**Product**
Portable flying-wing reconnaissance UAV, battery-electric, delivered in its own carrying case.

**Who needs it and why**
- Forest, flood and rescue services, buying by public tender, need live day and thermal pictures over ground that vehicles can't reach.
- Crews of two work from forest tracks and small clearings. There is no runway, and no launch vehicle.
- Volume: 100 sets a year.

**Flight**
- Endurance: at least 90 minutes, with the camera running.
- Climb: at least 2 m/s.
- Take-off mass: at most 8 kg.
- The camera can be steered in flight at least 45° forward, 25° aft and 25° to each side of straight down.

**Take-off and landing**
- Take-off and landing in a clearing, several times a day.
- Final sink rate at most 5 m/s.
- It lands on frozen ground without damage to camera, batteries or airframe.
- If the main battery fails in flight, control and a normal landing remain possible for at least 10 minutes.

**Carrying and setting up**
- One person carries the closed case: at most 14 kg complete, and at most 1,100 × 750 × 300 mm over all projections.
- Two people make it ready in 10 minutes, with no more than one small hand tool.

**Environment**
- It stands in full summer sun and in hard frost.
- It flies in light rain and snow.

**Service**
- The user's workshop changes batteries, camera, motor, radios and control electronics without cutting or gluing the airframe.
- Plugs can't be mated wrongly.

**Rules**
- Navigation lights: red to port, green to starboard.

---

**What the clearing asks for**

I start from an aircraft of 6.8 kg, or 67 N. With 0.64 m² of wing and a usable lift coefficient of 0.9 it stalls at √(2 × 67 / (1.225 × 0.64 × 0.9)) ≈ 14 m/s. Nobody throws 6.8 kg that fast, so it leaves on an elastic cord. Reaching 16 m/s takes 870 J, a mean pull of 100 N over about 9 m; I size the hook for 200 N.

A belly landing needs a clear strip, and the camera dome stands 65 mm out of the belly. So it comes down by parachute. An annular canopy of 1.8 m with a drag coefficient of 2.2 gives √(2 × 67 / (1.225 × 5.6)) = 4.4 m/s, and 4.8 m/s at the full 8 kg.

If the canopy left from the back, dome and antennas would land first. I put the parachute in the belly, so that the aircraft hangs upside down and lands on its curved back. Crews also assemble it belly up; right and left below are meant that way, and the red lamp on the right tip is therefore to port.

**Three pieces of wing**

A span of 2 m must go into a 1.1 m case. Two halves would each be 1 m long before the joiner, and the joint would cut through the battery bay. I make a centre section 818 mm wide, which holds everything heavy, and two panels 589 mm long.

Each panel carries a bonded carbon joiner, 16 mm outside and 12 mm inside, which slides 150 mm into an 18 mm carbon tube. My own load case is 4 g: the panel lifts 62 N, 260 mm outboard of the joint, so 16 N m on a section modulus of 275 mm³ gives 58 MPa. Two 8 mm aluminium pins, 135 mm apart, set the incidence, and an M3 screw pinches a groove in each. The fins are trapped in the joint, so they need no screws.

**Keeping the weight forward**

A tailless wing must balance ahead of its neutral point, which I calculate at y = 242 mm from the trailing edge. The packs put the balance 5 % of the mean chord ahead, about 18 mm. A pusher propeller would carry some 0.35 kg back by 520 mm and shift the balance by 27 mm, more than the whole margin. The packs already reach the front of their bay, so the motor goes in the nose. The section's back runs out level with the belly, which lets the wing trim without a tail.

For endurance I assume a lift-to-drag ratio of 9 at 18 m/s: 7.4 N × 18 = 133 W, or 222 W through motor and propeller at 60 %, plus 15 W for electronics. Two 22.2 V, 10 Ah packs hold 444 Wh; 85 % of that lasts 95 minutes. With one pack, and so 1.2 kg less, it would be about an hour.

The motor is rated at 600 W and 0.75 N m. A climb of 2.5 m/s takes about 23 A, which at 0.0265 N m/A is 0.61 N m. The blades of the 400 mm propeller fold back by 28°. Motor and mount go in through the nose; four M4 screws, reached from the battery bay, hold the mount to a 6 mm plywood firewall. The nose fairing carries nothing.

**Elevons and camera**

An elevon has 0.013 m² and a mean chord of 36 mm. At 30 m/s, with a hinge coefficient of 0.5, it needs 0.13 N m. The servo gives 0.22 N m continuously; the 14 mm arm and 19 mm horn make that 0.30 N m.

The camera sits in a drum that tilts 60° forward and 30° aft, inside a dome that rolls 30° each way. Both axes have direct-drive motors with 0.07 N m. Two steel washers in one cheek offset the tilt motor in the other, so the motors hold little dead weight. A dowel stops the tilt at both ends, before the leads wind up.

**Coming down on the hump**

Packs and bay walls stand on one plywood floor. Under it lie six cushions of expanded polypropylene, up to 22 mm thick, soft under the packs and firm under the walls. If they give 16 mm, the mean deceleration is 4.5² / (2 × 0.016) = 630 m/s², or 65 g. I estimate peaks of 140 g at the rear pack, 195 g at the front pack and 165 g at the turret. A 1.2 kg pack then presses with 1.2 × 9.81 × 195 = 2,300 N. A plywood wall and two knees take the turret's load from the camera cover into the frame.

A servo draws the lid's bolt by 7 mm, with 0.22 N m / 9.5 mm = 23 N. A sprung plunger pushes with 11 N and lifts the lid's front edge by about 15 mm into the airflow; as the lid swings open, two tapes under the bag throw it out. The opening canopy may pull 540 N, either all on the hook's eye or 270 N on each of two saddles, which are anchored to the spar tube.

The ABS lid is 518 mm long and moves about 2.3 mm over 50 °C, while its carbon beam hardly moves. So I bond the beam at the latch only and let it slide in four guides.

**Skins for a hundred aircraft**

Injection moulds for an 818 mm shell don't pay at this number, and laid-up laminate costs hours per skin. I form the six skins from ABS, which needs one simple tool each and shapes that lift off it. ABS is much softer than laminate, so sheets of rigid foam back the flat fields against buckling in the sun.

The frame is plywood, laser-cut, slotted together and varnished. Both skins are bonded to a spruce strip behind the leading edge. Covers and brackets are printed; pins and hub are turned; the mount is cut from plate. Tubes, motors, servos, radios, packs and canopy are bought.

**Leads and power**

Heavy leads run from the packs through one window in the bay wall to the power board. An arming plug isolates the motor; it has three poles and mates with no pack plug. The latch servo has a converter of its own. An 11.1 V, 450 mAh backup battery holds 5 Wh, which is 20 W for 15 minutes. It feeds autopilot and servos, and lets the controller park the propeller level. Camera, motor, speed controller, radios and servos have plugs and a loop of lead that lets them out; the autopilot plugs into a socket in its tray. Wing leads part at a plug in each root.

**Building and servicing**

The centre frame is slotted together and takes the spar tube. It goes into the back shell with liners and cushions, and the belly closes it. The panels are built the same way. Motor, electronics, camera, parachute and packs follow through the openings, and come out by the same way. In the case the centre section lies on two foam cradles, with the panels above it in two foam collars.

**Check against the brief**

- Endurance of 90 minutes: to be tested; 95 by calculation, which leaves little. Climbs and cold packs must still go in.
- Climb of 2 m/s: to be tested; 2.5 calculated.
- Take-off mass of 8 kg: met by estimate, 6.8 kg.
- Live day and thermal pictures: not shown; the ground receiver and the range are still to be settled.
- Camera angles: not shown yet; 60° forward, 30° aft and 30° to each side are enough if it flies at most 5° nose up, and that angle must be worked out.
- Clearing, several flights a day: missed until the elastic cord and its ground anchor are chosen. The cord must give 870 J without pulling harder than 200 N, and the anchor must hold that in soft and in frozen ground. The cord crosses the propeller's circle, so the autopilot keeps the motor locked, with the blades level, until one second after its accelerometers show that the pull has ended. In that second ring and cord fall 4.9 m, or to the ground, and the blades reach only 0.2 m below the shaft. A second without thrust costs about 16 / 9 = 1.8 m of height, so the take-off must be tested with this delay. I also have to work out how large the clearing must be: the aircraft climbs 1 m in 7, and a wind of 4.4 m/s carries the canopy as far as it sinks.
- Sink rate of 5 m/s: met by calculation at 6.8 kg, also in the thinner air at 1,000 m; at the full 8 kg, met only near sea level and by 4 %, so a heavier aircraft needs a larger canopy.
- Frozen ground: to be tested. The camera cover is only just strong enough by my estimate, and the equipment deck is narrow beside its window. Both must be calculated, and the cover thickened or the window narrowed if they fall short. A propeller blade more than about 15° off level would touch first, so landing depends on the parking function; what breaks when that fails is still to be determined.
- Ten minutes on backup: met by calculation in mild weather, 12.7 with 85 % of the charge; to be tested in hard frost, where the battery gives less and may have to be larger.
- Complete case of 14 kg: not shown. Aircraft and empty case come to 11 kg by estimate, which leaves 3 kg for the foam and for the elastic cord with its anchor, still to be chosen.
- Case size: met, about 966 × 654 × 260 mm over handles, hinge and feet, within 1,100 × 750 × 300.
- One tool: met for the aircraft, a 2 mm hex key for four lock screws. Ten minutes: to be tested.
- Sun and frost: to be tested. The skins grow, by 3.7 mm on 818 mm over 50 °C if free, and stay softer than laminate. Bonds and foam must be shown by calculation to hold that, or the skins need another material.
- Rain and snow: missed. Nine drains and a vent membrane help, but the elevon servos and the latch servo aren't waterproof. Water in one can cost control or the parachute, so sealed servos of at least the same torque must replace all three. I still have to find out whether any fit the present 30 × 10 × 36 mm; larger ones would need new covers, wider openings in the skins and a new latch bracket. The two 18 mm air holes beside the motor face up in flight and need hoods. The 54 small air holes in the belly lie over the speed controller when the aircraft stands or hangs belly up, so the controller must be a waterproof one.
- Service without cutting or gluing: met, but the power board's heavy leads have to be unsoldered.
- Plugs that can't be mated wrongly: met. In three places two leads or antennas could be swapped if their connectors were alike, so there they differ. The video transmitter takes the picture through an MCX plug, which is too thick for the MMCX socket of its aerial; the thinner plug doesn't latch in the other socket. The beacon's plug is 5 mm thick and 8 mm wide, the service lead's 4 mm thick and 10 mm wide. The command antenna has an 11 mm TNC thread, the video antenna a 6.35 mm SMA thread. Autopilot and video transmitter are ordered with these sockets.
- Lights: met, red on the port tip, green on the starboard.
- 100 sets a year: not shown; the processes suit it, but the hours per set aren't added up yet.

The model that follows has no sealed servos, no hoods, no waterproof speed controller and no launch cord with its anchor, and I won't release it without them.

design.py (build123d, millimetres) builds the pieces and their assembly, and ends with product, the parts list, where each made piece names the folder of its shop programs. Its other words: bodies: what moves as one, the first standing still; joins: how the copies of a body hold; joints: a tree, each at 0 in the pose drawn; stops: copies that meet at the end of a range; loops: pins that close a linkage; followers: pushed along until they touch; springs: their two ends; cables: drawn only; order: each copy with the way it comes from, and how far; show: about six seconds of the product at work; slings: cloth or cord fast to two bodies; yearly: how many are made in a year; spec: the ratings, loads, sizes and flows of such a product; drives: what moves each axis; tools: tool points with their payload; balances: it walks, flies, swims or balances. Part 1 of 5:

FILE: design.py
"""Aircraft frame: x along the span, y forward from the centre trailing edge, z out of the flat belly."""

import functools
import math
from bisect import bisect

from build123d import *


# ---- Wing
SKIN, PANEL_SKIN = 1.0, 0.9
TAIL = 2.1  # thickness of the trailing edge, with its bond line
CREST = 0.3  # place of the deepest point, as a share of the chord
REFLEX = 3  # the back runs out level with the belly, so that the wing trims without a tail
GLUE = 0.05  # bond line round ribs and webs
SEAM = 0.1  # at the trimmed edges of the skins
THIN_PLY, PLY, WALL_PLY, HEAVY_PLY = 2, 3, 4, 6
STRIP_DEPTH, STRIP_EDGE, STRIP_GLUE = 5, 1.2, 0.15  # both skins are bonded to a spruce strip behind the leading edge
FIN_T = 2
JOINT_X, KINK_X, TIP_X, HALF_SPAN = 409, 598, 966, 1000
PANEL_X = JOINT_X + FIN_T
AXIS_Z = -11  # the leading edge and the propeller shaft lie this far under the belly
WASHOUT, TWIST_Y = 0.047, 54  # slope of the outer belly, and the line that it turns about
# x, leading edge, trailing edge, height and length of the belly's nose, depth, drop, twist
ROOT_ROW = (30, 497, 0, -AXIS_Z, 70, 72, 0, 0)
JOINT_ROW = (JOINT_X, 340, 0, -AXIS_Z, 42, 46, 0, 0)
PANEL_ROW = (PANEL_X, 339, 0, -AXIS_Z, 42, 46, 0, 0)
KINK_ROW = (KINK_X, 258, -29, 9.3, 36, 38, -5, WASHOUT)
TIP_ROW = (TIP_X, 98, -86, 6, 24, 22, -14.5, WASHOUT)
TIP_CAP = [(TIP_X, 98, 1), (979, 88, 0.93), (990, 70, 0.74), (997, 45, 0.47), (HALF_SPAN, 10, 0.2)]  # x, leading edge, share of the depth
CENTRE_X = [-JOINT_X, -ROOT_ROW[0], ROOT_ROW[0], JOINT_X]
PANEL_STATIONS = [PANEL_X + SEAM, KINK_X, TIP_X - SEAM]
BELLY, BACK = 1, -1
NOSE_Y, NOSE_R = 517, 24.5
NOSE_ROWS = [(396, 42, 8), (414, 56, 14.5), (432, 64, 20.5), (450, 66, 24), (468, 59, 25), (484, 44, 25), (497, 30.5, 24.8), (508, 25, NOSE_R), (NOSE_Y, NOSE_R, NOSE_R)]  # y, half width, half height
FIN = [(166, -4), (24, 90), (-57, 90), (-24, -33), (166, -33)]

# ---- Frame of the centre section
TUBE_Y, TUBE_Z, TUBE_D, JOINER_D = 176, -19, 18, 16
SOCKET_D, JOINER_REACH = 16.1, 150  # tube and joiners are bought as a telescoping set
WEB_Y = 191
WEB_WAYS, WEB_WAY_D = [(-300, -32.5), (-215, -32.5), (-196, -32.5)], 12  # for cables
SLOT_PLAY = 0.2
HALVING_Z = -20  # ribs and webs are slotted to this height
ROOT_RIB_X, OUTER_RIB_X = JOINT_X - HEAVY_PLY, 350
PIN_D, PIN_Z, PIN_SPIGOT, SPIGOT_L = 8, -14, 6, PLY + 0.5
PIN_NOSE, PIN_GROOVE = 6, (5.4, 5)  # a lock screw pinches the root of this groove (diameter, width), at any turn of the pin and 1 either way along it
LOCKS = [(OUTER_RIB_X + PLY + 7, 138), (ROOT_RIB_X - 7, 273)]
LOCK_BLOCK, LOCK_SCREW_L = (14, 16, 20), 12
PLUG_Y, PLUG_Z, PLUG = 225, -18, (24, 10)
FRONT_WALL_Y, FIREWALL_Y = 400, 445
FLOOR_Z, DECK_Z, TRAY_FLOOR_Z, SHELF_Z = -46, -33, -15, -30  # upper faces
FOAM_T = 25
# The aircraft hangs 2 degrees nose down and lands on the hump of its back. Packs and bay walls stand on one floor, and that on six cushions of
# expanded polypropylene: 30 g/l under the packs, 90 g/l under the walls. Nothing rigid lies within 20 of the hump. At 4.5 m/s on frozen ground
# they give 16, and the peak is 140 g at the rear pack, 165 at the turret and 195 at the front pack; on turf it is 70 to 100.
SOLE_Z, SOFT_Y, FIRM_Y, CUSHION_SQUEEZE = -50, 248, 290, 0.3  # the walls end at this height; the rear ends of the soft and of the firm cushions
DRAINS, DRAIN_D = [(x, y) for x in (-42, 0, 42) for y in (262, 345)] + [(0, 155), (0, 187), (-187, 187)], 3  # at the low point of each bay, as it hangs and as it lies
FLOOR_TABS, DECK_TAB, TRAY_TAB, FRONT_TAB = [(250, 270), (340, 360)], (255, 285), (114, 132), (-34, -16)
WIRE_WINDOW = (288, 330, -30, -17)  # for the heavy leads
BACKUP_WAY, BACKUP_WAY_D, HARNESS_WAY, HARNESS_WAY_D = (202, -22), 7, (222, -40), 11
SENSOR_WINDOW = (288, 314, -26, -11)  # the air sensors come out through it
KEEL_X, KEEL_TAB = 1.5, (-42, -26)
ESC = (62, 34, 14)
ESC_AT = (-62, (FRONT_WALL_Y + HEAVY_PLY + FIREWALL_Y) / 2, SHELF_Z + ESC[2] / 2)
FRONT_WINDOWS, FIREWALL_WINDOWS, WINDOW_SPAN = [(-108, -8), (9, 78)], [(-72, -28), (28, 72)], (SHELF_Z - PLY, -7)  # for the controller, its plugs, a screwdriver and the cooling air
AIR_HOLES, AIR_HOLE_D = [(-32, 466), (32, 466)], 18  # in the back, whose suction draws air past the controller and the motor

# ---- Openings and covers: x0, x1, y0, y1
BAY = (-116, 100, 196, 394)
LEFT_WALL_X, RIGHT_WALL_X = BAY[0] - WALL_PLY / 2, BAY[1] - WALL_PLY / 2
BAY_X = (LEFT_WALL_X + WALL_PLY, RIGHT_WALL_X)
CUSHIONS = {  # x of the left face, y of the rear end
    "Landing cushion": (10, SOFT_Y), "Outer landing cushion": (61, SOFT_Y),
    "Left wall cushion": (BAY[0] - FOAM_T / 2, FIRM_Y), "Right wall cushion": (BAY[1] - FOAM_T / 2, FIRM_Y),
}
FLOOR_X = (BAY[0] - FOAM_T / 2, BAY[1] + FOAM_T / 2)
HATCH_T = 1.5
CATCHES, CATCH_Y = [-94, -27, 40], 190
MAGNETS, MAGNET_D, MAGNET_KEEPER_D, LEDGE_Y = [(-68, 387), (52, 387)], 6, 8, 380
FINGER_X, FINGER = -22, (20, 8)  # notch in the hatch, over a recess in the ledge
HATCH_STEP = (6, 4)  # at two corners of the hatch
LID, LID_T, CORD_NOTCHES = (-183, 335, 38, 164), 1, [-168, -3, 254]
LID_BEAM = 8  # square carbon tube under the lid, bonded only at the keeper, so that the lid can grow and shrink along it
BEAM_GUIDES, GUIDE, GUIDE_WALL, GUIDE_PLAY = [-158, -75, 227, 310], (10, 20), 1.6, 0.2
LIFT_TAPES, TAPE_W, TAPE_T, TAPE_LAP = {"Left lift tape": -49, "Right lift tape": 201}, 20, 0.3, 18  # they run under the bag from its front wall to the lid, which pulls them straight as it opens
BAG_PLAY = 1.5
CHUTE_BAY = (-175, 327, 62, 158)
CHUTE_END_X, CHUTE_WALL_Y, CHUTE_FRONT_Y = -181, 56, 160.5
VENT_PANEL, VENT_BAY, VENT_T = (-287, -147, 234, 334), (-277, -157, 244, 324), 1.5
MEMBRANE_T = 0.5  # under the vent panel: it passes air and keeps out rain and snow
VENT_SCREWS = [(x, y) for x in (-282, -152) for y in (239, 329)]
NOSE_VENT = [(-103 + 5 * i, 409 + 5 * k) for i in range(9) for k in range(6)]
CORNER_RIVETS, CORNER_HOLE = [(-400, 14), (400, 14)], 3.1
PILOT_COVER, PILOT_BAY, PILOT_H = (-338, -212, 91, 153), (-325, -225, 99, 147), 16
PILOT_SCREWS = [(x, y) for x in (-331, -219) for y in (106, 146)]
BEACON_AT, BEACON_D, SERVICE_X, SERVICE_Z = (-264, 126), 44, -300, 8
SERVICE_CUTOUT, SERVICE_PITCH = (42.8, 11.6), 47  # D-sub 25 to IEC 60807, mounted from outside
POST_SLOT = 3.4  # for its M3 posts, ISO 273 medium; the slots open into the cut-out, under the socket's flange
TRAY, TRAY_T, DAMPER_H = (-313, -237, 102, 144), 1.5, 6
TRAY_SOCKET, SOCKET_H = (-292, -258, 113, 127), 4  # the harness ends in it, and the autopilot plugs on from above
DAMPERS = [(x, y) for x in (-308, -242) for y in (109, 137)]
FRAME_T, PILOT_HOLE, TAPPING_CLEAR = 5, 1.8, 2.5  # hatch frames under the skin
ANCHORS, ANCHOR_PITCH, COLLAR = [(-254, TUBE_Y), (254, TUBE_Y)], 18, (26, 28, 30)
SENSOR_SCREWS = [(376, 301), (-376, 301)]
ANTENNAS, ANTENNA_HOLES = [(-320, 241), (-864, 48)], [11.3, 6.5]  # command on a TNC socket, video on an SMA socket, so that neither antenna holds in the other's place
AERIAL_D, AERIAL_PITCH, AERIAL_THREAD, AERIAL_FLAT = [11.11, 6.35], [0.907, 0.706], [13.5, 11.4], [4.9, 2.7]  # 7/16-28 and 1/4-36: 8 and 6.5 of thread stand free of the nuts, and the flats lie in the doublers' D-holes
AERIAL_NUT, AERIAL_REACH, AERIAL_FLANGE, AERIAL_FOOT, DOUBLER_T = [(14, 2.5), (8, 2)], [7, 5], [7.5, 5], [7.3, 4.5], 2  # flange and foot by their radii
PROBE_X, PROBE_Z, PROBE_Y, PROBE_D = 366, -5, (364, 442), 7
HOOK_SLOT, HOOK_SCREWS = (-1.9, 1.9, 412.5, 452), [(y, z) for y in (417, 434) for z in (-12, -39)]
HOOK_THROAT, HOOK_SILL = (443, 21), 4  # the corner in which the launch ring lies; the hook passes over the firewall at this height
BRIDLE_EYE, EYE_D, EYE_RIM, EYE_CHAMFER = (421, 11), 7, 3.5, 0.8  # on a lug of its own, behind and below the launch ring
CORD_CLIPS = [(233, 397, -35), (114, 409, 0), (82, 413, -7)]  # x, y, heading; the bridle pulls out of them as the canopy opens

# ---- Supply
PACK, PACK_Y = (190, 72, 40), [270, 360]
SPACER_X, STOP_Y, STOP_H = (-36, 70), [230, 378], 26
STRAP_X, STRAP_W, STRAP_T = [-48, 48], 20, 1.5
BACKUP, BACKUP_AT, BACKUP_PLUG_AT = (55, 30, 15), (-50, WEB_Y + PLY, -22), (-98, *BACKUP_WAY)
BOARD_AT, BOARD, BOARD_T, BOARD_CORNER, BOARD_POST = (-217, 291), (-45, 45, -45, 31), 1.6, 3, 8
BOARD_HOLES = [(x, y) for x in (-40, 40) for y in (-40, 26)]
WIRE_PITCH = 8.8  # the second wire of each pair lies this far aft of the first
WIRE_PADS = {"pack 1": (21, 25), "pack 2": (31, 25), "arming": (26, -4), "controller": (15, -13)}
BOARD_SOCKETS = {"autopilot": (-21, -40), "servos": (-2, -40), "latch": (9, -40), "payload": (-28, 25), "backup": (2.5, 25)}  # no two of them are alike
RADIO_AT, RADIO, AUTOPILOT = (-298, 284), (30, 55, 12), (54, 39, 17.5)
TWO_POLE_PLUG, VIDEO_COAX = (8, 5, 4.5), (5, 4.5)  # for beacon and video: they don't fit the sockets of their neighbours
SIGNAL_PLUG, COAX_PLUG, SERVO_PLUG, TURRET_PLUG = (10, 4, 4.5), (4, 4.5), (24, 8, 4), (26, 12, 7)  # each unit that comes out of the bonded airframe has a plug and a loop of lead

# ---- Propeller
MOTOR_D, MOTOR_L, MOTOR_PCD, SHAFT_D, SHAFT_STUB = 42, 60, 25, 6, 3
MOUNT_D, MOUNT_T, MOUNT_PCD, MOUNT_ANGLES = 44, 6, 35, [0, 45, 135, 180]  # it passes through the nose, and is screwed to the firewall from the bay
MOUNT_Y = FIREWALL_Y + HEAVY_PLY
MOTOR_Y = MOUNT_Y + MOUNT_T
HUB_FOOT, HUB_PLATE, HUB_NECK, HUB_L, HUB_PCD = 2, 2, 5.5, 29, 20
HUB_KEY = (10, 2)  # across the flats of the neck, and how deep they lie in the yoke
HUB_Y = MOTOR_Y + MOTOR_L + HUB_FOOT
YOKE_T, YOKE_W, YOKE_EYE, YOKE_FLOOR = 13, 16, 5, 2
BLADE_PIN_R, BLADE_ROOT, BLADE_ROOT_T, PROP_R = 19, 8, 7, 200
BLADE_RANGE = (-5, 28)  # the floor of the fork stops a blade 12 short of the leading edge
BLADE_PIN_Z = YOKE_FLOOR + (BLADE_ROOT_T / 2 + YOKE_EYE * math.sin(math.radians(BLADE_RANGE[1]))) / math.cos(math.radians(BLADE_RANGE[1]))
BLADE_Y = HUB_Y + HUB_NECK + BLADE_PIN_Z
SPINNER_Y, SPINNER_R, SPINNER_L = HUB_Y + HUB_PLATE, 23, 41
BLADE_PIN_SEAT = 3.03  # slip fit for a 3 mm dowel, which the spinner's notch keeps in
SPINNER_NOTCH = (YOKE_W + 0.6, 18.5)  # width, length
PROP_ANGLE, LEFT_BLADE_FOLD = 3, 8
BLADE_ROWS = [(5, 7.6, 5.6, 0), (21, 11, 5.2, 22), (37, 20, 4.4, 34), (53, 27, 3.8, 32), (69, 30, 3.4, 28), (85, 31, 3, 24), (101, 30.5, 2.8, 21), (117, 28.5, 2.5, 18), (133, 25.5, 2.2, 16), (149, 21, 1.9, 15), (165, 14.5, 1.6, 13), (PROP_R - BLADE_PIN_R, 5, 1.2, 12)]  # from the pin, chord, thickness, pitch angle

# ---- Outer panel
PANEL_RIBS = [462, 556, 594, 726, 884, TIP_X - PLY]
SPAR_Y = 104
HINGE = [(602, 14), (964, -57)]
HINGE_GAP, END_GAP, NOTCH_R, BEVEL = 1.2, 1.5, 1.6, 25
LEAF_L, LEAF_W, LEAF_T, KNUCKLE_D, KNUCKLES, LEAF_PIN, LEAF_GLUE = 350, 10, 0.5, 2.1, 25, 1, 0.15  # pinned hinge on the back
HORN_X, HORN_T, HORN_EYE, HORN_TAB = 668, 2, (-5.5, 18), (-27, -13)
SERVO, SERVO_AXIS = (30, 9.9, 35.8), 7  # flat wing servo; its shaft stands this far from one end
SERVO_LUGS, CRANK_LONG, CRANK_SHORT = [(-10, -18), (26, -18)], 14, 9.5
SERVO_AT, CRANK_THROW = (671, 72, -6), 30
SERVO_COVER, COVER_T = (644, 716, 34, 94), 1.2
SERVO_BAYS = [(657, 709, 47.5, 80.5), (660, 698, 41, 87)]
SERVO_SCREWS = [(x, y) for x in (651, 709) for y in (41, 87)]
FAIRING_X, FAIRING = 665.5, [(8, 8.6, 17.5), (45, 8.6, 16), (80, 8.6, 14.5), (93, 6.5, 9), (102, 3, 2.5)]  # y, half width, height
TIP_HATCH = [(895, -24), (962, -24), (962, 60), (895, 89)]
TIP_BAY = (907, 951, -9, 45)
TIP_SCREWS = [(902, -17), (955, -17), (955, 53), (902, 79)]
TIP_WALL = 1.3
TIP_UNIT_SIZE = (36, 44, 9)
# Rigid foam, 100 g/l, backs the flat fields of both skins, so that they don't buckle in the sun. Side, thickness and outline on the right wing.
# The sheets bend to the skin as they are bonded, and are drawn flat
CENTRE_LINERS = {
    "Inner rear liner": (BACK, 2, [(3, 60), (177, 60), (177, 110), (3, 110)]), "Inner front liner": (BACK, 2, [(3, 110), (177, 110), (177, 159.5), (3, 159.5)]),
    "Outer front liner": (BACK, 2, [(182, 114), (349, 114), (349, 159.5), (182, 159.5)]), "Side liner": (BACK, 3, [(131, 195), (349, 195), (349, 210), (131, 243)]),
}
PANEL_LINERS = {
    "Rear liner": (BELLY, 3, [(466, 50), (555, 50), (555, 103), (466, 103)]), "Joiner liner": (BELLY, 3, [(466, 108), (555, 108), (555, 190), (466, 190)]),
    "Servo liner": (BELLY, 3, [(599, 108), (725, 108), (725, 168), (599, 220)]), "Outer liner": (BELLY, 3, [(730, 4), (883, -22), (883, 30), (846, 30), (846, 66), (883, 66), (883, 103), (730, 103)]),
    "Rear back liner": (BACK, 3, [(466, 50), (555, 50), (555, 103), (466, 103)]), "Joiner back liner": (BACK, 3, [(466, 108), (555, 108), (555, 134), (466, 143)]),
    "Servo back liner": (BACK, 3, [(599, 40), (725, 20), (725, 84), (599, 103)]), "Outer back liner": (BACK, 3, [(730, 10), (883, -20), (883, 36), (730, 76)]),
    "Tip back liner": (BACK, 2, [(888, -22), (962, -36), (962, 16), (888, 34)]),
}
SINGLE_LINERS = {  # these lie on one side only
    "Outer rear liner": (BACK, 2, [(182, 60), (349, 60), (349, 114), (182, 114)]), "Tray liner": (BACK, 2, [(-349, 52), (-182, 52), (-182, 104), (-349, 104)]),
    "Autopilot liner": (BELLY, 2, [(-349, 56), (-182, 56), (-182, 97), (-349, 97)]), "Harness liner": (BACK, 2, [(-113, 195), (44, 195), (44, 239), (-113, 239)]),
}
LINERS = CENTRE_LINERS | PANEL_LINERS | SINGLE_LINERS
LAMP_AT, LAMP_WAY = (986, 62, -20), (0.75, 0.66, 0)  # level with the tip's leading edge, so that the seat has a full wall all round

# ---- Camera
TURRET_AT, DOME_R, DOME_WALL, DRUM_HALF, DRUM_PLAY = (175, 310, 3), 62, 2, 23, 0.5
DOME_FLOOR = -18
GIMBAL_D, GIMBAL_L = 35, 16
GIMBAL_HOLES = [(u * 6.7, v * 6.7) for u in (-1, 1) for v in (-1, 1)]
ROLL_FACE, BRACKET_T, BRACKET_EAR, BRACKET_DEPTH = -72, 6, 25, 15
BRACKETS_Y = [ROLL_FACE - GIMBAL_L - BRACKET_T / 2, 74]
PIVOT_Y = BRACKETS_Y[1] - BRACKET_T / 2
DRUM_FLAT, CAMERA_SET = -52, 6  # the drum is round wherever its travel shows it; the camera sits back to balance it
DRUM_SCREWS, CAMERA_TAPS = [(-49, -18), (49, -18), (-34, 39)], [-18, 18]
CAMERA_SCREWS = [(0, z - CAMERA_SET) for z in CAMERA_TAPS]
DRUM_PAD_D, DRUM_LIP, DRUM_LIP_PLAY = 72, 2, 0.2  # the camera hangs on a pad of the lid, and the lid bears in the drum's mouth by a lip
BEARING_SEAT, ROLL_SEAT = 13.1, 15.1  # bearings 624 and 696, bonded
ROLL_BEARING, PIVOT_SPIGOT, PIVOT_COLLAR, PIVOT_END = (6, 15, 5), (10, 7.5), (8, 0.5), 5.5  # the front pivot takes half of the turret's landing load
BEARING_BRACKET_R, BEARING_BRACKET_DEPTH, BEARING_BRACKET_BEVEL = 9.5, 19, 1.5
TILT_BEARING, PIVOT_INSERT, SHIM_T, CHEEK_BOSS = (4, 13, 5), (5, 6), 1, 6  # the tilt pivot takes half of the drum's landing load
TILT_RANGE, STOP_PIN = (-30, 60), (3, 10)  # at both ends a dowel in the drum's lid meets the lower edge of the left cheek, so that the leads can't be wound up
STOP_R, STOP_ANGLE = (STOP_PIN[0] / 2 - DOME_FLOOR) / math.cos(math.radians(TILT_RANGE[1] - TILT_RANGE[0]) / 2), math.radians(sum(TILT_RANGE) / 2)
STOP_AT = (STOP_R * math.sin(STOP_ANGLE), -STOP_R * math.cos(STOP_ANGLE))
TRIM_X, TRIM = -56, (34, 3, 11)  # two washers in the left cheek balance the tilt motor in the right one
WINDOW_D, WINDOW_Z = 35, 56
CAMERA_FLANGE = [(102, 197), (336, 197), (336, 334), (212, 402), (102, 402)]
CAMERA_PLATEAU = [(106, 212), (135, 212), (143, 201), (209, 201), (217, 212), (323, 212), (323, 326), (208, 397), (140, 397), (106, 362)]
CAMERA_BAY = [(107, 211), (300, 211), (300, 315), (212, 389), (138, 389), (107, 345)]
CAMERA_COVER_SCREWS = [(122, 204), (230, 204), (329, 204), (329, 318), (112, 386)]
FLANGE_T, PLATEAU_H, COVER_WALL = 1.5, 12, 1.6
COVER_RIB_T, COVER_RIBS_Y = 4, [(197, 241), (379, 402)]  # ribs tie the brackets' bosses to the walls, and end short of the turret's sweep
COVER_CROSS_RIBS = [(-1, COVER_RIBS_Y[0][1] - COVER_RIB_T), (-1, COVER_RIBS_Y[1][0]), (1, COVER_RIBS_Y[1][0])]  # side and y: from their ends out to the side walls
CAMERA_WALL_Y, CAMERA_WALL_END, CAMERA_WALL_TAB = 390, 255, (-30, -14)  # a wall under the cover's front edge and two knees under its rear ribs take the turret's landing load
KNEES_X, KNEE_Z, KNEE_TAB = [TURRET_AT[0] + s * BRACKET_EAR - WALL_PLY / 2 for s in (-1, 1)], (-38, -8), (-26, -14)
DOME_COLLAR = [(1, 182, 78, 87), (12, 179, 73.5, 81), (19, 175, 67.5, 71)]  # z, centre, half width, half length
BARREL_R, BARREL_Z, BARREL_Y = 21, 9, 212

# ---- Parachute latch
BOLT_X, BOLT_T, BOLT_Z = 79, 4, (-8, -3)
LATCH_AT, LATCH_TURN = (72, 210, -14.5), 45  # the servo stands in the battery bay, away from the canopy
BOLT_TRAVEL = 2 * CRANK_SHORT * math.sin(math.radians(LATCH_TURN / 2))
BOLT_TIP, BOLT_LAND, BOLT_PLAY, BOLT_DRAIN = 152, (168, -SKIN - 0.3), 0.5, (163, 166)
KNOB_Y, KNOB, KNOB_NECK = 172, (9, 5.3), (4.5, 3.3)  # thumb screw DIN 464 M2; with it and the servo out, the bolt draws into the battery bay
BOLT_SLOT = (BOLT_X - 2.5, BOLT_X + 2.5, KNOB_Y - 3, KNOB_Y + BOLT_TRAVEL + 3)
KEEPER_Y, KEEPER_T, KEEPER_WING = 145, 12, 2
LATCH_X, LATCH_BASE = (55.5, 87), -16
EJECTOR_AT, EJECTOR_D, EJECTOR_L, EJECTOR_STROKE = (62, 152), 7, 22, 14  # lifts the lid's front edge into the airflow, which flings it open
EJECTOR_FLANGE, EJECTOR_BORE, EJECTOR_CAP_T, EJECTOR_FLOOR = (9, 1.5), (5.4, 20), 1.5, -26
EJECTOR_Z = -KEEPER_WING - EJECTOR_L
SPRING_D, SPRING_WIRE, SPRING_COILS, SPRING_FREE = 5, 0.6, 24, 42  # 11 N shut, 3 N at the end of the stroke
SPRING_L = EJECTOR_Z + EJECTOR_BORE[1] - EJECTOR_FLOOR

# ---- Case and pose
SEAM_X, CASE_Y, CASE_L, CASE_H = 111, -47, 890, 580
CASE_DEPTH, CASE_DRAFT = {-1: 146, 1: 114}, {-1: 1.0, 1: 1.4}  # tub on the left, lid on the right
CASE_WALL, CASE_CORNER, CASE_EDGE, CASE_GAP = 2.2, 40, 30, 1  # the gap on each side of the seam squeezes a 3 mm seal
TONGUE_L, TONGUE_T, TONGUE_PLAY, TONGUE_LAP, TONGUE_RAMP = 370, 2, 0.1, 6.5, 12  # strips bonded inside the tub's rim
TONGUE_BEND, TONGUE_ANGLE, TONGUE_R = 3, 18, 4  # they lean inward from this far inside the rim: the lid meets them 3.5 clear and shuts 1.4 clear; the corners stay free
TONGUES = [(face, s * 215) for face in ("top", "bottom") for s in (-1, 1)] + [("front", 0)]
FOOT_H, FOOT_Y, FOOT_AT = 4, 360, {-1: 105, 1: 75}
CASE_Z = CASE_H / 2 + FOOT_H - FOOT_AT[-1] * math.tan(math.radians(CASE_DRAFT[-1]))
HINGE_L, HINGE_LEAF, HINGE_RIVETS = 440, 20, [66 * k for k in range(-3, 4)]
HANDLE_FROM_SEAM, HANDLE_AT, HANDLE_PITCH, HANDLE_BASE = 26, {"top": -21, "front": 0}, 85, 8
HANDLE_SEAM = (44, 45)
LATCHES, LATCH_RIVETS = [-168, 168], {-1: [16, 28], 1: [18, 40]}
RAIL, RAIL_T, RAIL_L, RAIL_FROM_SEAM = 25, 2, {"top": 790, "front": 450}, 10  # angles behind the handles
HATCH_ON_CASE = (97, -235)
STOW_DEPTH, CRADLE_X, COLLAR_X, COLLAR_T = 56, 378, 205, 20  # the centre section lies in the tub, its belly this far below the seam
PANEL_STOW, PANEL_LEVELS = (668, 110), (144, 96)  # the panels lie above it, root over tip, in two foam collars
LID_BLOCK_Y, LID_BLOCK_L, END_PAD, END_PAD_AT = 210, 120, (60, 280, 30), (75, 100)  # foam holds the section down and endwise; the fins stand beside its root ribs


# ---------------------------------------------------------------- wing sections
def on_section(row, side, t):
    """A point (y, z) of the section, from the nose (t = 0) to the end of the curved part."""
    _, front, rear, nose, run, depth, _, _ = row
    if side == BELLY:
        return front - run * t * t, -nose + nose * t * math.sqrt((2 - t * t) * (1 + (1 - t * t) ** 2))
    chord = front - rear
    if t < 0.4:
        turn = t / 0.4 * math.pi / 2
        return front - CREST * chord * (1 - math.cos(turn)), -nose - (depth - nose) * math.sin(turn)
    v = (t - 0.4) / 0.6
    return front - chord * (CREST + (1 - CREST) * v), -TAIL - (depth - TAIL) * (1 - REFLEX * v * v + (REFLEX - 1) * v**3)


@functools.cache
def contour(row, side, wall, steps):
    """Belly or back of one row, from the nose to the trailing edge, lying a wall inside the surface."""
    points = []
    for k in range(steps + 1):
        (y, z), (y0, z0), (y1, z1) = (on_section(row, side, k / steps + e) for e in (0, -1e-4, 1e-4))
        inward = side * wall / math.hypot(y1 - y0, z1 - z0)
        points.append((y - (z1 - z0) * inward, z + (y1 - y0) * inward))
    if side == BELLY:
        points.append((row[2], -wall))
    return [(y, z + row[6] + row[7] * (y - TWIST_Y)) for y, z in points]


@functools.cache
def contour_at(x, side, wall=0, steps=20, panel=None):
    """The same anywhere along the span; the surface is ruled from row to row."""
    x = abs(x)
    if x > JOINT_X + 1 if panel is None else panel:
        a, b = (PANEL_ROW, KINK_ROW) if x < KINK_X else (KINK_ROW, TIP_ROW)
    else:
        a, b, x = ROOT_ROW, JOINT_ROW, max(x, ROOT_ROW[0])
    f = (x - a[0]) / (b[0] - a[0])
    return [(p[0] + f * (q[0] - p[0]), p[1] + f * (q[1] - p[1])) for p, q in zip(contour(a, side, wall, steps), contour(b, side, wall, steps))]


def skin_at(x):
    return PANEL_SKIN if abs(x) > JOINT_X + 1 else SKIN


def height(x, y, side, wall=None):
    """z of the belly or the back, by default on its inside."""
    points = contour_at(x, side, skin_at(x) if wall is None else wall, 200)[::-1]
    k = min(max(bisect([p[0] for p in points], y), 1), len(points) - 1)
    (y0, z0), (y1, z1) = points[k - 1], points[k]
    return z0 + (z1 - z0) * (y - y0) / (y1 - y0)


def middle(x, y):
    return (height(x, y, BELLY) + height(x, y, BACK)) / 2


def surface_edges(x, points, side):
    points = [Vector(x, *p) for p in points]
    curved = points[:-1] if side == BELLY else points
    edges = [Edge.make_spline(curved, parameters=list(range(len(curved))))]
    return edges + [Edge.make_line(*points[-2:])] * (side == BELLY)


def closed(edges, corners):
    corners = [edges[-1] @ 1, *corners, edges[0] @ 0]
    return Wire([*edges, *(Edge.make_line(a, b) for a, b in zip(corners, corners[1:]))])


def half_wing(stations, side):
    """The solid between one surface and the chord."""
    wires = []
    for x in stations:
        points = contour_at(x, side)
        wires.append(closed(surface_edges(x, points, side), [Vector(x, points[-1][0], points[-1][1] - side * 1.6)]))
    return Solid.make_loft(wires, True)


def room(stations, side, past=8):
    """What lies inside one skin. It runs on past the ends, the trailing edge and the parting, with draft."""
    wires, level = [], -70 if side == BELLY else 30
    for x in (stations[0] - past, *stations[1:-1], stations[-1] + past):
        points = contour_at(x, side, skin_at(stations[0]), panel=stations[0] > 0)
        (y0, z0), (y1, z1), (front, nose) = points[-2], points[-1], points[0]
        rear, rear_z = y1 - past, z1 - past * (z1 - z0) / (y1 - y0)
        edges = surface_edges(x, [*points[:-1], (rear, rear_z)] if side == BELLY else points, side)
        corners = [(rear, rear_z)] * (side == BACK) + [(rear - 0.05 * abs(level - rear_z), level), (front + 0.05 * abs(level - nose), level)]
        wires.append(closed(edges, [Vector(x, *c) for c in corners]))
    return Solid.make_loft(wires, True)


def half_nose(side, wall=0):
    """Half of the motor fairing; with a wall, the room inside it."""
    wires = []
    for k, (y, wide, high) in enumerate(NOSE_ROWS):
        a, b = NOSE_ROWS[max(k - 1, 0)], NOSE_ROWS[min(k + 1, len(NOSE_ROWS) - 1)]
        wide, high = (v - wall * math.hypot(1, (b[i] - a[i]) / (b[0] - a[0])) for i, v in ((1, wide), (2, high)))
        arc = [Vector(wide * math.cos(t), y, AXIS_Z + side * high * math.sin(t)) for t in (i * math.pi / 16 for i in range(17))]
        skirt = [Vector(s * (wide + 2), y, AXIS_Z - side * 40) for s in (-1, 1)] if wall else []
        wires.append(closed([Edge.make_spline(arc, parameters=list(range(17)))], skirt))
    body = Solid.make_loft(wires)
    return body.fuse(Solid.extrude(Face(wires[-1]), Vector(0, 8, 0))) if wall else body


def aerofoil(x, belly, back):
    """A whole section as one outline."""
    edges = surface_edges(x, belly, BELLY) + surface_edges(x, back, BACK)
    return Wire([*edges, Edge.make_line((x, *belly[-1]), (x, *back[-1]))])


def fitted(places, top, bottom):
    """Outline of a rib or web: straight where the skin is straight, a spline where it curves."""
    edges = []
    for level in (top, bottom):
        for run in places:
            points = [Vector(u, level(u)) for u in run]
            straight = max(Edge.make_line(points[0], points[-1]).distance_to(p) for p in points) < 0.02
            edges.append(Edge.make_line(points[0], points[-1]) if straight else Edge.make_spline(points))
    edges += [Edge.make_line((u, top(u)), (u, bottom(u))) for u in (places[0][0], places[-1][-1])]
    face = Face(Wire(edges))
    return face if face.normal_at().Z > 0 else -face


def spaced(*marks, steps=10):
    return [[a + (b - a) * k / steps for k in range(steps + 1)] for a, b in zip(marks, marks[1:])]


def rib_outline(x, thick, rear, short=STRIP_DEPTH + STRIP_GLUE):
    """Between the skins at x, from y = rear to short of the leading edge; its own x is the aircraft's y."""
    faces = (x, x + thick)
    front = min(nose_y(u) for u in faces) - short
    flat = min(contour_at(u, BELLY, skin_at(x))[-2][0] for u in faces)
    return fitted(spaced(rear, flat, front, steps=14), lambda y: min(height(u, y, BELLY) for u in faces), lambda y: max(height(u, y, BACK) for u in faces) + GLUE)


def web_outline(y, thick, *marks):
    """Between the skins at y, along the span."""
    faces = (y, y + thick)
    return fitted(spaced(*marks), lambda x: min(height(x, v, BELLY) for v in faces), lambda x: max(height(x, v, BACK) for v in faces) + GLUE)


def nose_y(x):
    """Of the inside of the skins."""
    return contour_at(x, BELLY, skin_at(x))[0][0]


def hinge_y(x):
    (x0, y0), (x1, y1) = HINGE
    return y0 + (y1 - y0) * (x - x0) / (x1 - x0)


# ---------------------------------------------------------------- features
def window(x0, x1, y0, y1, radius=0, mode=Mode.SUBTRACT):
    with Locations(((x0 + x1) / 2, (y0 + y1) / 2)):
        RectangleRounded(x1 - x0, y1 - y0, radius, mode=mode) if radius else Rectangle(x1 - x0, y1 - y0, mode=mode)


def mortise(x0, x1, y0, y1):
    window(x0 - SLOT_PLAY / 2, x1 + SLOT_PLAY / 2, y0 - SLOT_PLAY / 2, y1 + SLOT_PLAY / 2)


def holes(d, places, mode=Mode.SUBTRACT):
    with Locations(*places):
        Circle(d / 2, mode=mode)


def polygon(corners, radius=0):
    """A face through the corners, rounded."""
    face = Face(Wire.make_polygon([Vector(*c) for c in corners]))
    face = face if face.normal_at().Z > 0 else -face
    return face.fillet_2d(radius, face.vertices()) if radius else face


def inset(corners, by):
    """The corners of an anticlockwise outline, moved inward."""
    moved = []
    for a, b, c in zip([corners[-1], *corners], corners, [*corners[1:], corners[0]]):
        u, v = (Vector(*b) - Vector(*a)).normalized(), (Vector(*c) - Vector(*b)).normalized()
        way = Vector(-u.Y - v.Y, u.X + v.X) * (by / (1 + u.dot(v)))
        moved.append((b[0] + way.X, b[1] + way.Y))
    return moved


def boss(d, start, end, mode=Mode.ADD):
    way = Vector(end) - Vector(start)
    add(Solid.make_cylinder(d / 2, way.length, Plane(start, z_dir=way)), mode=mode)


def bore(d, start, end):
    boss(d, start, end, Mode.SUBTRACT)


def pad(x0, x1, y0, y1, z0, z1, mode=Mode.ADD):
    add(Solid.make_box(x1 - x0, y1 - y0, z1 - z0, Plane((x0, y0, z0))), mode=mode)


def pocket(*limits):
    pad(*limits, mode=Mode.SUBTRACT)


def turned(*profile):
    """Revolves (radius, z) corners about z."""
    with BuildPart() as part:
        revolve(Face(Wire.make_polygon([(r, 0, z) for r, z in profile])), Axis.Z)
    return part.part


def mirrored(piece):
    with BuildPart() as part:
        add(piece.mirror(Plane.YZ))
    return part.part


# ---------------------------------------------------------------- places
def at(origin, z=(0, 0, 1), x=None):
    return Location(Plane(origin, x_dir=x, z_dir=z))


def point(place, *p):
    return (place * Location(p)).position


def way(place, *v):
    return point(place, *v) - place.position


def across(v):
    return Vector(-v.X, v.Y, v.Z)


def left_twin(place):
    """On the left wing, for a piece that is symmetric about its own xz plane."""
    return at(across(place.position), across(way(place, 0, 0, 1)), across(way(place, 1, 0, 0)))


def left_hand(place):
    """On the left wing, for a mirrored piece."""
    return at(across(place.position), across(way(place, 0, 0, 1)), -across(way(place, 1, 0, 0)))


def left_flip(place, thick):
    """On the left wing, for a flat piece, which is turned over."""
    return at(across(point(place, 0, 0, thick)), -across(way(place, 0, 0, 1)), across(way(place, 1, 0, 0)))


def rib_at(x):
    return at((x, 0, 0), (1, 0, 0), (0, 1, 0))


def web_at(y, thick=PLY):
    return at((0, y + thick, 0), (0, -1, 0), (1, 0, 0))


def nose_line(stations):
    """The ends of a leading-edge strip's rear face."""
    return [Vector(x, nose_y(x) - STRIP_DEPTH, AXIS_Z) for x in (stations[0], stations[-1])]


def strip_at(stations):
    """On that face: x along it, z forward."""
    a, b = nose_line(stations)
    return at(a, Vector(0, 0, 1).cross(b - a), b - a)


def case_face(side, face, from_seam=0, along=0):
    """On the drafted outside of the tub (-1) or lid (1), about the middle of the seam: z outward, x away from the seam."""
    out, half = {"top": ((0, 0, 1), CASE_H / 2), "bottom": ((0, 0, -1), CASE_H / 2), "front": ((0, 1, 0), CASE_L / 2), "rear": ((0, -1, 0), CASE_L / 2)}[face]
    slope, out = math.tan(math.radians(CASE_DRAFT[side])), Vector(out)
    origin = Vector(side * (from_seam + CASE_GAP), 0, 0) + out * (half - slope * from_seam) + (Vector(0, along, 0) if out.Z else Vector(0, 0, along))
    return at(origin, out + Vector(side * slope, 0, 0), Vector(side, 0, 0) - out * slope)


def case_rivets(side):
    """Each rivet of one shell: its place on the outside, the thickness of the fitting there, and its diameter."""
    rivets = [(case_face(side, "rear", 12, z + 6 * side), 1, 4) for z in HINGE_RIVETS]
    rivets += [(case_face(side, "front", x, z), 1, 3) for z in LATCHES for x in LATCH_RIVETS[side]]
    return rivets + [(case_face(side, f, HANDLE_FROM_SEAM, u + s * HANDLE_PITCH / 2), HANDLE_BASE, 4) for f, u in HANDLE_AT.items() for s in (-1, 1) if side < 0]


CASE = Pos(SEAM_X, CASE_Y, CASE_Z)
CASE_TOP = CASE * case_face(-1, "top", SEAM_X - CASE_GAP, -CASE_Y)
PITCH = max(math.degrees(math.atan2(-z - TAIL, y)) for y, z in contour_at(0, BACK, 0, 200)[:-1])
RESTING = -min(y * math.sin(math.radians(PITCH)) + z * math.cos(math.radians(PITCH)) for y, z in contour_at(0, BACK, 0, 200))
CRAFT = at(point(CASE_TOP, 0, 0, RESTING), way(CASE_TOP, 0, 0, 1), -way(CASE_TOP, 1, 0, 0)) * Rot(PITCH, 0, 0)
DIHEDRAL = (TIP_ROW[6] - KINK_ROW[6]) / (TIP_X - KINK_X)
PANEL = at((0, 0, KINK_ROW[6] - DIHEDRAL * KINK_X - WASHOUT * TWIST_Y), (-DIHEDRAL, -WASHOUT, 1), (1, 0, DIHEDRAL))  # z = 0 is the outer belly
HINGE_ENDS = [Vector(x, y, height(x, y, BACK, 0)) for x, y in HINGE]
TRAILING = [Vector(x, *contour_at(x, BACK)[-1]) for x, _ in HINGE]
HINGE_WAY = (HINGE_ENDS[1] - HINGE_ENDS[0]).normalized()
ELEVON = at(HINGE_ENDS[0], ((TRAILING[0] + TRAILING[1]) / 2 - HINGE_ENDS[0]).cross(HINGE_WAY), HINGE_WAY)  # z = 0 is its back
ELEVON_AXIS = ELEVON * Pos((HINGE_ENDS[1] - HINGE_ENDS[0]).length / 2, 0, -KNUCKLE_D / 2 - LEAF_GLUE)
LEAF_EDGE = point(ELEVON, 0, LEAF_W, 0)
LEAF_WAY = Vector(0, LEAF_W, height(LEAF_EDGE.X, LEAF_EDGE.Y, BACK, 0) - LEAF_EDGE.Z)
WING_LEAF, ELEVON_LEAF = ELEVON_AXIS * at((0, 0, 0), LEAF_WAY.cross(Vector(1, 0, 0)), LEAF_WAY), ELEVON_AXIS * at((0, 0, 0), (0, 0, -1), (0, -1, 0))
CHORDWISE = (lambda v: Vector(v.X, v.Y).normalized())(way(ELEVON.inverse(), *(HINGE_ENDS[0] - TRAILING[0])))
HORN_IN_ELEVON = at(((HORN_X - HINGE[0][0]) / HINGE_WAY.X, 0, 0), CHORDWISE.cross(Vector(0, 0, 1)), CHORDWISE) * Pos(0, 0, -HORN_T / 2)
HORN = ELEVON * HORN_IN_ELEVON
HINGE_SPAR_Y = HINGE[0][1] + HINGE_GAP + 0.2 + PLY
HINGE_SPAR = PANEL * at(point(PANEL.inverse(), HINGE[0][0], HINGE_SPAR_Y, height(HINGE[0][0], HINGE_SPAR_Y, BELLY, 0)), (hinge_y(1) - hinge_y(0), -1, 0), (1, hinge_y(1) - hinge_y(0), 0))
WING_SERVO = PANEL * at(SERVO_AT, (-1, 0, 0), (0, -1, 0))
CRANK_BALL = WING_SERVO * Pos(0, CRANK_LONG, 6.5)
HORN_BALL = HORN * Pos(*HORN_EYE, -2.5) * Rot(180, 0, 0)
ROD_WAY = (HORN_BALL.position - CRANK_BALL.position).normalized()
ROD_ENDS = [at(ball.position, way(ball, 0, 0, 1) - ROD_WAY * ROD_WAY.dot(way(ball, 0, 0, 1)), ROD_WAY * s) for ball, s in ((CRANK_BALL, 1), (HORN_BALL, -1))]
ROD_L = 58
PUSHROD = at((CRANK_BALL.position + HORN_BALL.position) / 2 + ROD_WAY * ROD_L / 2, ROD_WAY)
LAMP = at(LAMP_AT, LAMP_WAY)
SHAFT = at((0, 0, AXIS_Z), (0, 1, 0), (1, 0, 0))  # z forward along the shaft
ROTOR = SHAFT * Rot(0, 0, PROP_ANGLE)
BLADES = [ROTOR * Rot(0, 0, turn) * Pos(BLADE_PIN_R, 0, BLADE_Y) for turn in (0, 180)]
TURRET = Pos(*TURRET_AT)
ROLL_MOTOR = TURRET * at((0, ROLL_FACE - GIMBAL_L, 0), (0, 1, 0), (1, 0, 0))
TILT_MOTOR = TURRET * at((DRUM_HALF + GIMBAL_L, 0, 0), (-1, 0, 0), (0, 1, 0))
LATCH_SERVO = at(LATCH_AT, (1, 0, 0), (0, 0, -1))
LATCH_CRANK = LATCH_SERVO * Rot(0, 0, 90 + LATCH_TURN / 2)
CRANK_PIN = point(LATCH_CRANK, 0, CRANK_SHORT, BOLT_X - LATCH_AT[0])
STRIPS = {"centre": [32, ROOT_RIB_X], "panel": [PANEL_X + HEAVY_PLY, KINK_X, PANEL_RIBS[-1]]}
STOWED = CASE * at((-STOW_DEPTH, 0, (SPINNER_Y + SPINNER_L) / 2), (1, 0, 0), (0, -1, 0))  # the aircraft's frame when it is packed
TUB_FLOOR, LID_FLOOR = STOW_DEPTH + CASE_WALL - CASE_DEPTH[-1], STOW_DEPTH + CASE_DEPTH[1] - CASE_WALL  # in that frame
HATCH = CASE * case_face(-1, "top", SEAM_X - HATCH_ON_CASE[0], HATCH_ON_CASE[1] - CASE_Y) * Rot(0, 0, 180) * Pos(-(BAY[0] + BAY[1]) / 2, -(BAY[2] + BAY[3]) / 2)


# ---------------------------------------------------------------- skins
def belly_openings():
    with BuildSketch() as openings:
        for opening in (BAY, CHUTE_BAY, VENT_BAY, PILOT_BAY):
            window(*opening, 4, Mode.ADD)
        add(polygon(CAMERA_BAY, 4))
        window(*BOLT_SLOT, 1.6, Mode.ADD)
        window(*HOOK_SLOT, 1.6, Mode.ADD)
        window(PROBE_X - 2.4, PROBE_X + 2.4, 338, 366, 1.6, Mode.ADD)
    return openings.sketch


BELLY_HOLES = {
    TAPPING_CLEAR: VENT_SCREWS + PILOT_SCREWS + CAMERA_COVER_SCREWS,
    3.4: [(s * x, y) for s in (1, -1) for x, y in LOCKS] + [(x + s * ANCHOR_PITCH / 2, y) for x, y in ANCHORS for s in (-1, 1)] + SENSOR_SCREWS + NOSE_VENT,
}
CORNER_GRIP = round(-height(CORNER_RIVETS[0][0], CORNER_RIVETS[0][1] + 3, BACK, 0), 1)


def centre_shell(side):
    with BuildPart() as shell:
        add(half_wing(CENTRE_X, side))
        add(half_nose(side))
        add(room(CENTRE_X, side), mode=Mode.SUBTRACT)
        add(half_nose(side, SKIN), mode=Mode.SUBTRACT)
        for x in (-JOINT_X, JOINT_X):
            pocket(x - SEAM, x + SEAM, -1, NOSE_Y, -80, 1)
        if side == BACK:
            pocket(-HALF_SPAN, HALF_SPAN, JOINT_ROW[1] - 10, NOSE_Y + 1, AXIS_Z - SEAM, 0)
        for x, y in CORNER_RIVETS:
            bore(CORNER_HOLE, (x, y, -5), (x, y, 1))
    return shell.part


def make_belly_shell():
    with BuildPart() as shell:
        add(centre_shell(BELLY))
        with BuildSketch(Plane.XY.offset(-15)):
            add(belly_openings())
            for d, places in BELLY_HOLES.items():
                holes(d, places, Mode.ADD)
            holes(ANTENNA_HOLES[0], ANTENNAS[:1], Mode.ADD)
        extrude(amount=40, mode=Mode.SUBTRACT)
    return shell.part


def make_back_shell():
    with BuildPart() as shell:
        add(centre_shell(BACK))
        for x, y in AIR_HOLES:
            bore(AIR_HOLE_D, (x, y, -60), (x, y, -30))
        for x, y in DRAINS:
            bore(DRAIN_D, (x, y, -80), (x, y, -20))
    return shell.part


def strip_nose(x, side, steps=8):
    """Points of a leading-edge strip's section, from its nose to behind its rear face."""
    return contour_at(x, side, skin_at(x) + STRIP_GLUE, 20 if side == BELLY else 40)[: steps + 5 * (side == BELLY)]


@functools.cache
def make_strip(kind):
    stations = STRIPS[kind]
    inner, outer = nose_line(stations)
    with BuildPart() as strip:
        sections = []
        for x in stations:
            belly, back = (surface_edges(x, strip_nose(x, side), BACK)[0] for side in (BELLY, BACK))
            sections.append(Wire([belly, back, Edge.make_line(belly @ 1, back @ 1)]).moved(strip_at(stations).inverse()))
        add(Solid.make_loft(sections, True))
        pad(0, (outer - inner).length - STRIP_DEPTH / 2, -30, 30, STRIP_EDGE, 2 * STRIP_DEPTH, Mode.INTERSECT)
        extrude(strip.faces().sort_by(Axis.Z)[0], amount=STRIP_EDGE)
        if kind == "centre":  # the airspeed hose passes here
            hose = point(strip_at(stations).inverse(), PROBE_X, nose_y(PROBE_X) - STRIP_DEPTH / 2, PROBE_Z + 1)
            bore(8, (hose.X, hose.Y, 0), (hose.X, hose.Y, STRIP_DEPTH))
    return strip.part

def liner_at(name):
    """Inside the skin, on the plane that fits it best."""
    side, thick, outline = LINERS[name]
    corners = [Vector(x, y, height(x, y, side)) for x, y in outline]
    mean = sum(corners, Vector()) / len(corners)
    normal = sum((a.cross(b) for a, b in zip(corners, [*corners[1:], corners[0]])), Vector())
    centre = Vector(mean.X, mean.Y, (mean.Z + height(mean.X, mean.Y, side)) / 2)
    return at(centre, normal, (normal.Z, 0, -normal.X)) * Pos(0, 0, -thick * (side == BELLY))


def make_liner(name):
    side, thick, outline = LINERS[name]
    corners = [point(liner_at(name).inverse(), x, y, height(x, y, side)) for x, y in outline]
    with BuildPart() as liner:
        extrude(polygon([(c.X, c.Y) for c in corners], 2), amount=thick)
    return liner.part


def elevon_notch():
    x0, x1 = HINGE[0][0] - END_GAP, HALF_SPAN
    return polygon([(x0, -120), (x1, -120), (x1, hinge_y(x1) + HINGE_GAP), (x0, hinge_y(x0) + HINGE_GAP)], NOTCH_R)


def panel_point(x, y):
    """Where a place on the outer belly lies in plan."""
    p = point(PANEL, x, y, -PANEL_SKIN / 2)
    return p.X, p.Y


def panel_openings():
    with BuildSketch() as openings:
        for opening in (*SERVO_BAYS, TIP_BAY):
            window(*opening, 3.2, Mode.ADD)
    return openings.sketch


@functools.cache
def panel_skin(side):
    with BuildPart() as skin:
        add(half_wing(PANEL_STATIONS, side))
        add(room(PANEL_STATIONS, side), mode=Mode.SUBTRACT)
        extrude(elevon_notch(), amount=60, both=True, mode=Mode.SUBTRACT)
        if side == BELLY:
            with BuildSketch():
                add(panel_openings())
                holes(TAPPING_CLEAR, [panel_point(*p) for p in SERVO_SCREWS + TIP_SCREWS], Mode.ADD)
            extrude(amount=40, both=True, mode=Mode.SUBTRACT)
    return skin.part


def make_right_belly_skin():
    return panel_skin(BELLY)


def make_right_back_skin():
    return panel_skin(BACK)


def make_left_belly_skin():
    x, y = panel_point(-ANTENNAS[1][0], ANTENNAS[1][1])
    with BuildPart() as skin:
        add(mirrored(panel_skin(BELLY)))
        bore(ANTENNA_HOLES[1], (-x, y, -30), (-x, y, 0))
    return skin.part


def make_left_back_skin():
    return mirrored(panel_skin(BACK))


def tip_row(x, front, share):
    _, _, rear, nose, run, depth, drop, twist = TIP_ROW
    return x, front, rear, nose * share, run, TAIL + 0.4 + (depth - TAIL - 0.4) * share, drop + DIHEDRAL * (x - TIP_X) - 3 * (1 - share), twist


def tip_hollow():
    wires = []
    for k, (x, front, share) in enumerate(TIP_CAP[:3]):
        row = tip_row(x + TIP_WALL * (k == 0), front - 2, share)
        belly, back = contour(row, BELLY, TIP_WALL, 20), contour(row, BACK, TIP_WALL, 20)[:-3]
        rear = back[-1][0]
        wires.append(aerofoil(row[0], [*belly[:-1], (rear, belly[-1][1] + WASHOUT * (rear - row[2]))], back))
    with BuildPart() as hollow:
        add(Solid.make_loft(wires, True))
        bore(9, point(LAMP, 0, 0, -3), point(LAMP, 0, 0, 20))
    return hollow.part


@functools.cache
def make_right_tip():
    rows = [tip_row(*station) for station in TIP_CAP]
    with BuildPart() as tip:
        add(Solid.make_loft([aerofoil(row[0], contour(row, BELLY, 0, 20), contour(row, BACK, 0, 20)) for row in rows]))
        add(tip_hollow(), mode=Mode.SUBTRACT)
        for y, d in RIB_HOLES[-1]:
            bore(d, (TIP_X, y, round(middle(TIP_X, y))), (TIP_X + 3, y, round(middle(TIP_X, y))))
        bore(5.1, point(LAMP, 0, 0, 0), point(LAMP, 0, 0, 20))
        bore(3, point(LAMP, 0, 0, 1), point(LAMP, 0, 0, -4))
    return tip.part


def make_left_tip():
    return mirrored(make_right_tip())


def elevon_outline():
    """Its corners on its own back: nose and tail at the inner end, tail and nose at the outer."""
    ends = [point(ELEVON.inverse(), *p) for p in HINGE_ENDS]
    chords = [(a - b).length for a, b in zip(HINGE_ENDS, TRAILING)]
    corners = [ends[0] - CHORDWISE * 0.3, ends[0] - CHORDWISE * chords[0], ends[1] - CHORDWISE * chords[1], ends[1] - CHORDWISE * 0.3]
    return [(c.X, c.Y) for c in corners]


ELEVON_BELLY = Plane(ELEVON.inverse() * PANEL)
ELEVON_BEVEL = Plane((0, -0.3, 1), z_dir=(0, math.cos(math.radians(BEVEL)), math.sin(math.radians(BEVEL))))
HORN_SLOT = [point(HORN_IN_ELEVON, u, 0, HORN_T / 2) for u in HORN_TAB]


@functools.cache
def make_right_elevon():
    with BuildPart() as elevon:
        extrude(polygon(elevon_outline()), amount=14)
        split(bisect_by=ELEVON_BELLY, keep=Keep.BOTTOM)
        split(bisect_by=ELEVON_BEVEL, keep=Keep.BOTTOM)
        with BuildSketch():
            SlotCenterPoint((HORN_SLOT[0] + HORN_SLOT[1]) / 2, HORN_SLOT[1], HORN_T + 0.1)
        extrude(amount=14, mode=Mode.SUBTRACT)
    return elevon.part


def make_left_elevon():
    return mirrored(make_right_elevon())


def make_horn():
    (u, z), (rear, front) = HORN_EYE, HORN_TAB
    with BuildPart() as horn:
        with BuildSketch():
            Polygon((rear, 0.2), (front, 0.2), (front, 6), (u + 2.5, z - 2.5), (u - 2, z + 2.9), (rear, 4), align=None)
            holes(7.2, [HORN_EYE], Mode.ADD)
            holes(2.2, [HORN_EYE])
        extrude(amount=HORN_T)
    return horn.part


def joint_holes(tube_d, pin_play=0.4):
    holes(tube_d + 0.1, [(TUBE_Y, TUBE_Z)])
    holes(PIN_D + pin_play, [(y, PIN_Z) for _, y in LOCKS])


def plug_window():
    mortise(PLUG_Y - PLUG[0] / 2, PLUG_Y + PLUG[0] / 2, PLUG_Z - PLUG[1] / 2, PLUG_Z + PLUG[1] / 2)


def section_face(x):
    face = Face(aerofoil(0, contour_at(x, BELLY), contour_at(x, BACK)).moved(rib_at(0).inverse()))
    return face if face.normal_at().Z > 0 else -face


def make_fin():
    with BuildPart() as fin:
        with BuildSketch():
            add(section_face(JOINT_X))
            add(polygon(FIN, 2))
            joint_holes(JOINER_D + 0.1)
            window(PLUG_Y - 28, PLUG_Y + 36, PLUG_Z - 18, PLUG_Z + 11, 6)
            window(286, 318, PLUG_Z - 10, PLUG_Z + 9, 6)
        extrude(amount=FIN_T)
    return fin.part


# ---------------------------------------------------------------- frame
def lightening(x, *rounds):
    for y, d in rounds:
        holes(d, [(y, round(middle(x, y)))])


def halving(u, thick, upward):
    """Slot for a crossing rib or web, open toward the belly or the back."""
    window(u - SLOT_PLAY / 2, u + thick + SLOT_PLAY / 2, *((HALVING_Z, 10) if upward else (-90, HALVING_Z)))


def make_root_rib():
    with BuildPart() as rib:
        with BuildSketch():
            add(rib_outline(ROOT_RIB_X, HEAVY_PLY, 46, 3))
            joint_holes(TUBE_D)
            plug_window()
            window(*SENSOR_WINDOW, 2)
            lightening(ROOT_RIB_X, (112, 11))
        extrude(amount=HEAVY_PLY)
    return rib.part


def make_outer_rib():
    with BuildPart() as rib:
        with BuildSketch():
            add(rib_outline(OUTER_RIB_X, PLY, 48))
            holes(TUBE_D + 0.1, [(TUBE_Y, TUBE_Z)])
            halving(WEB_Y, PLY, False)
            mortise(*DECK_TAB, DECK_Z - PLY, DECK_Z)
            mortise(*TRAY_TAB, TRAY_FLOOR_Z - PLY, TRAY_FLOOR_Z)
            holes(20, [(PLUG_Y, PLUG_Z), (268, -16)])
            lightening(OUTER_RIB_X, (330, 16))
        extrude(amount=PLY)
    return rib.part
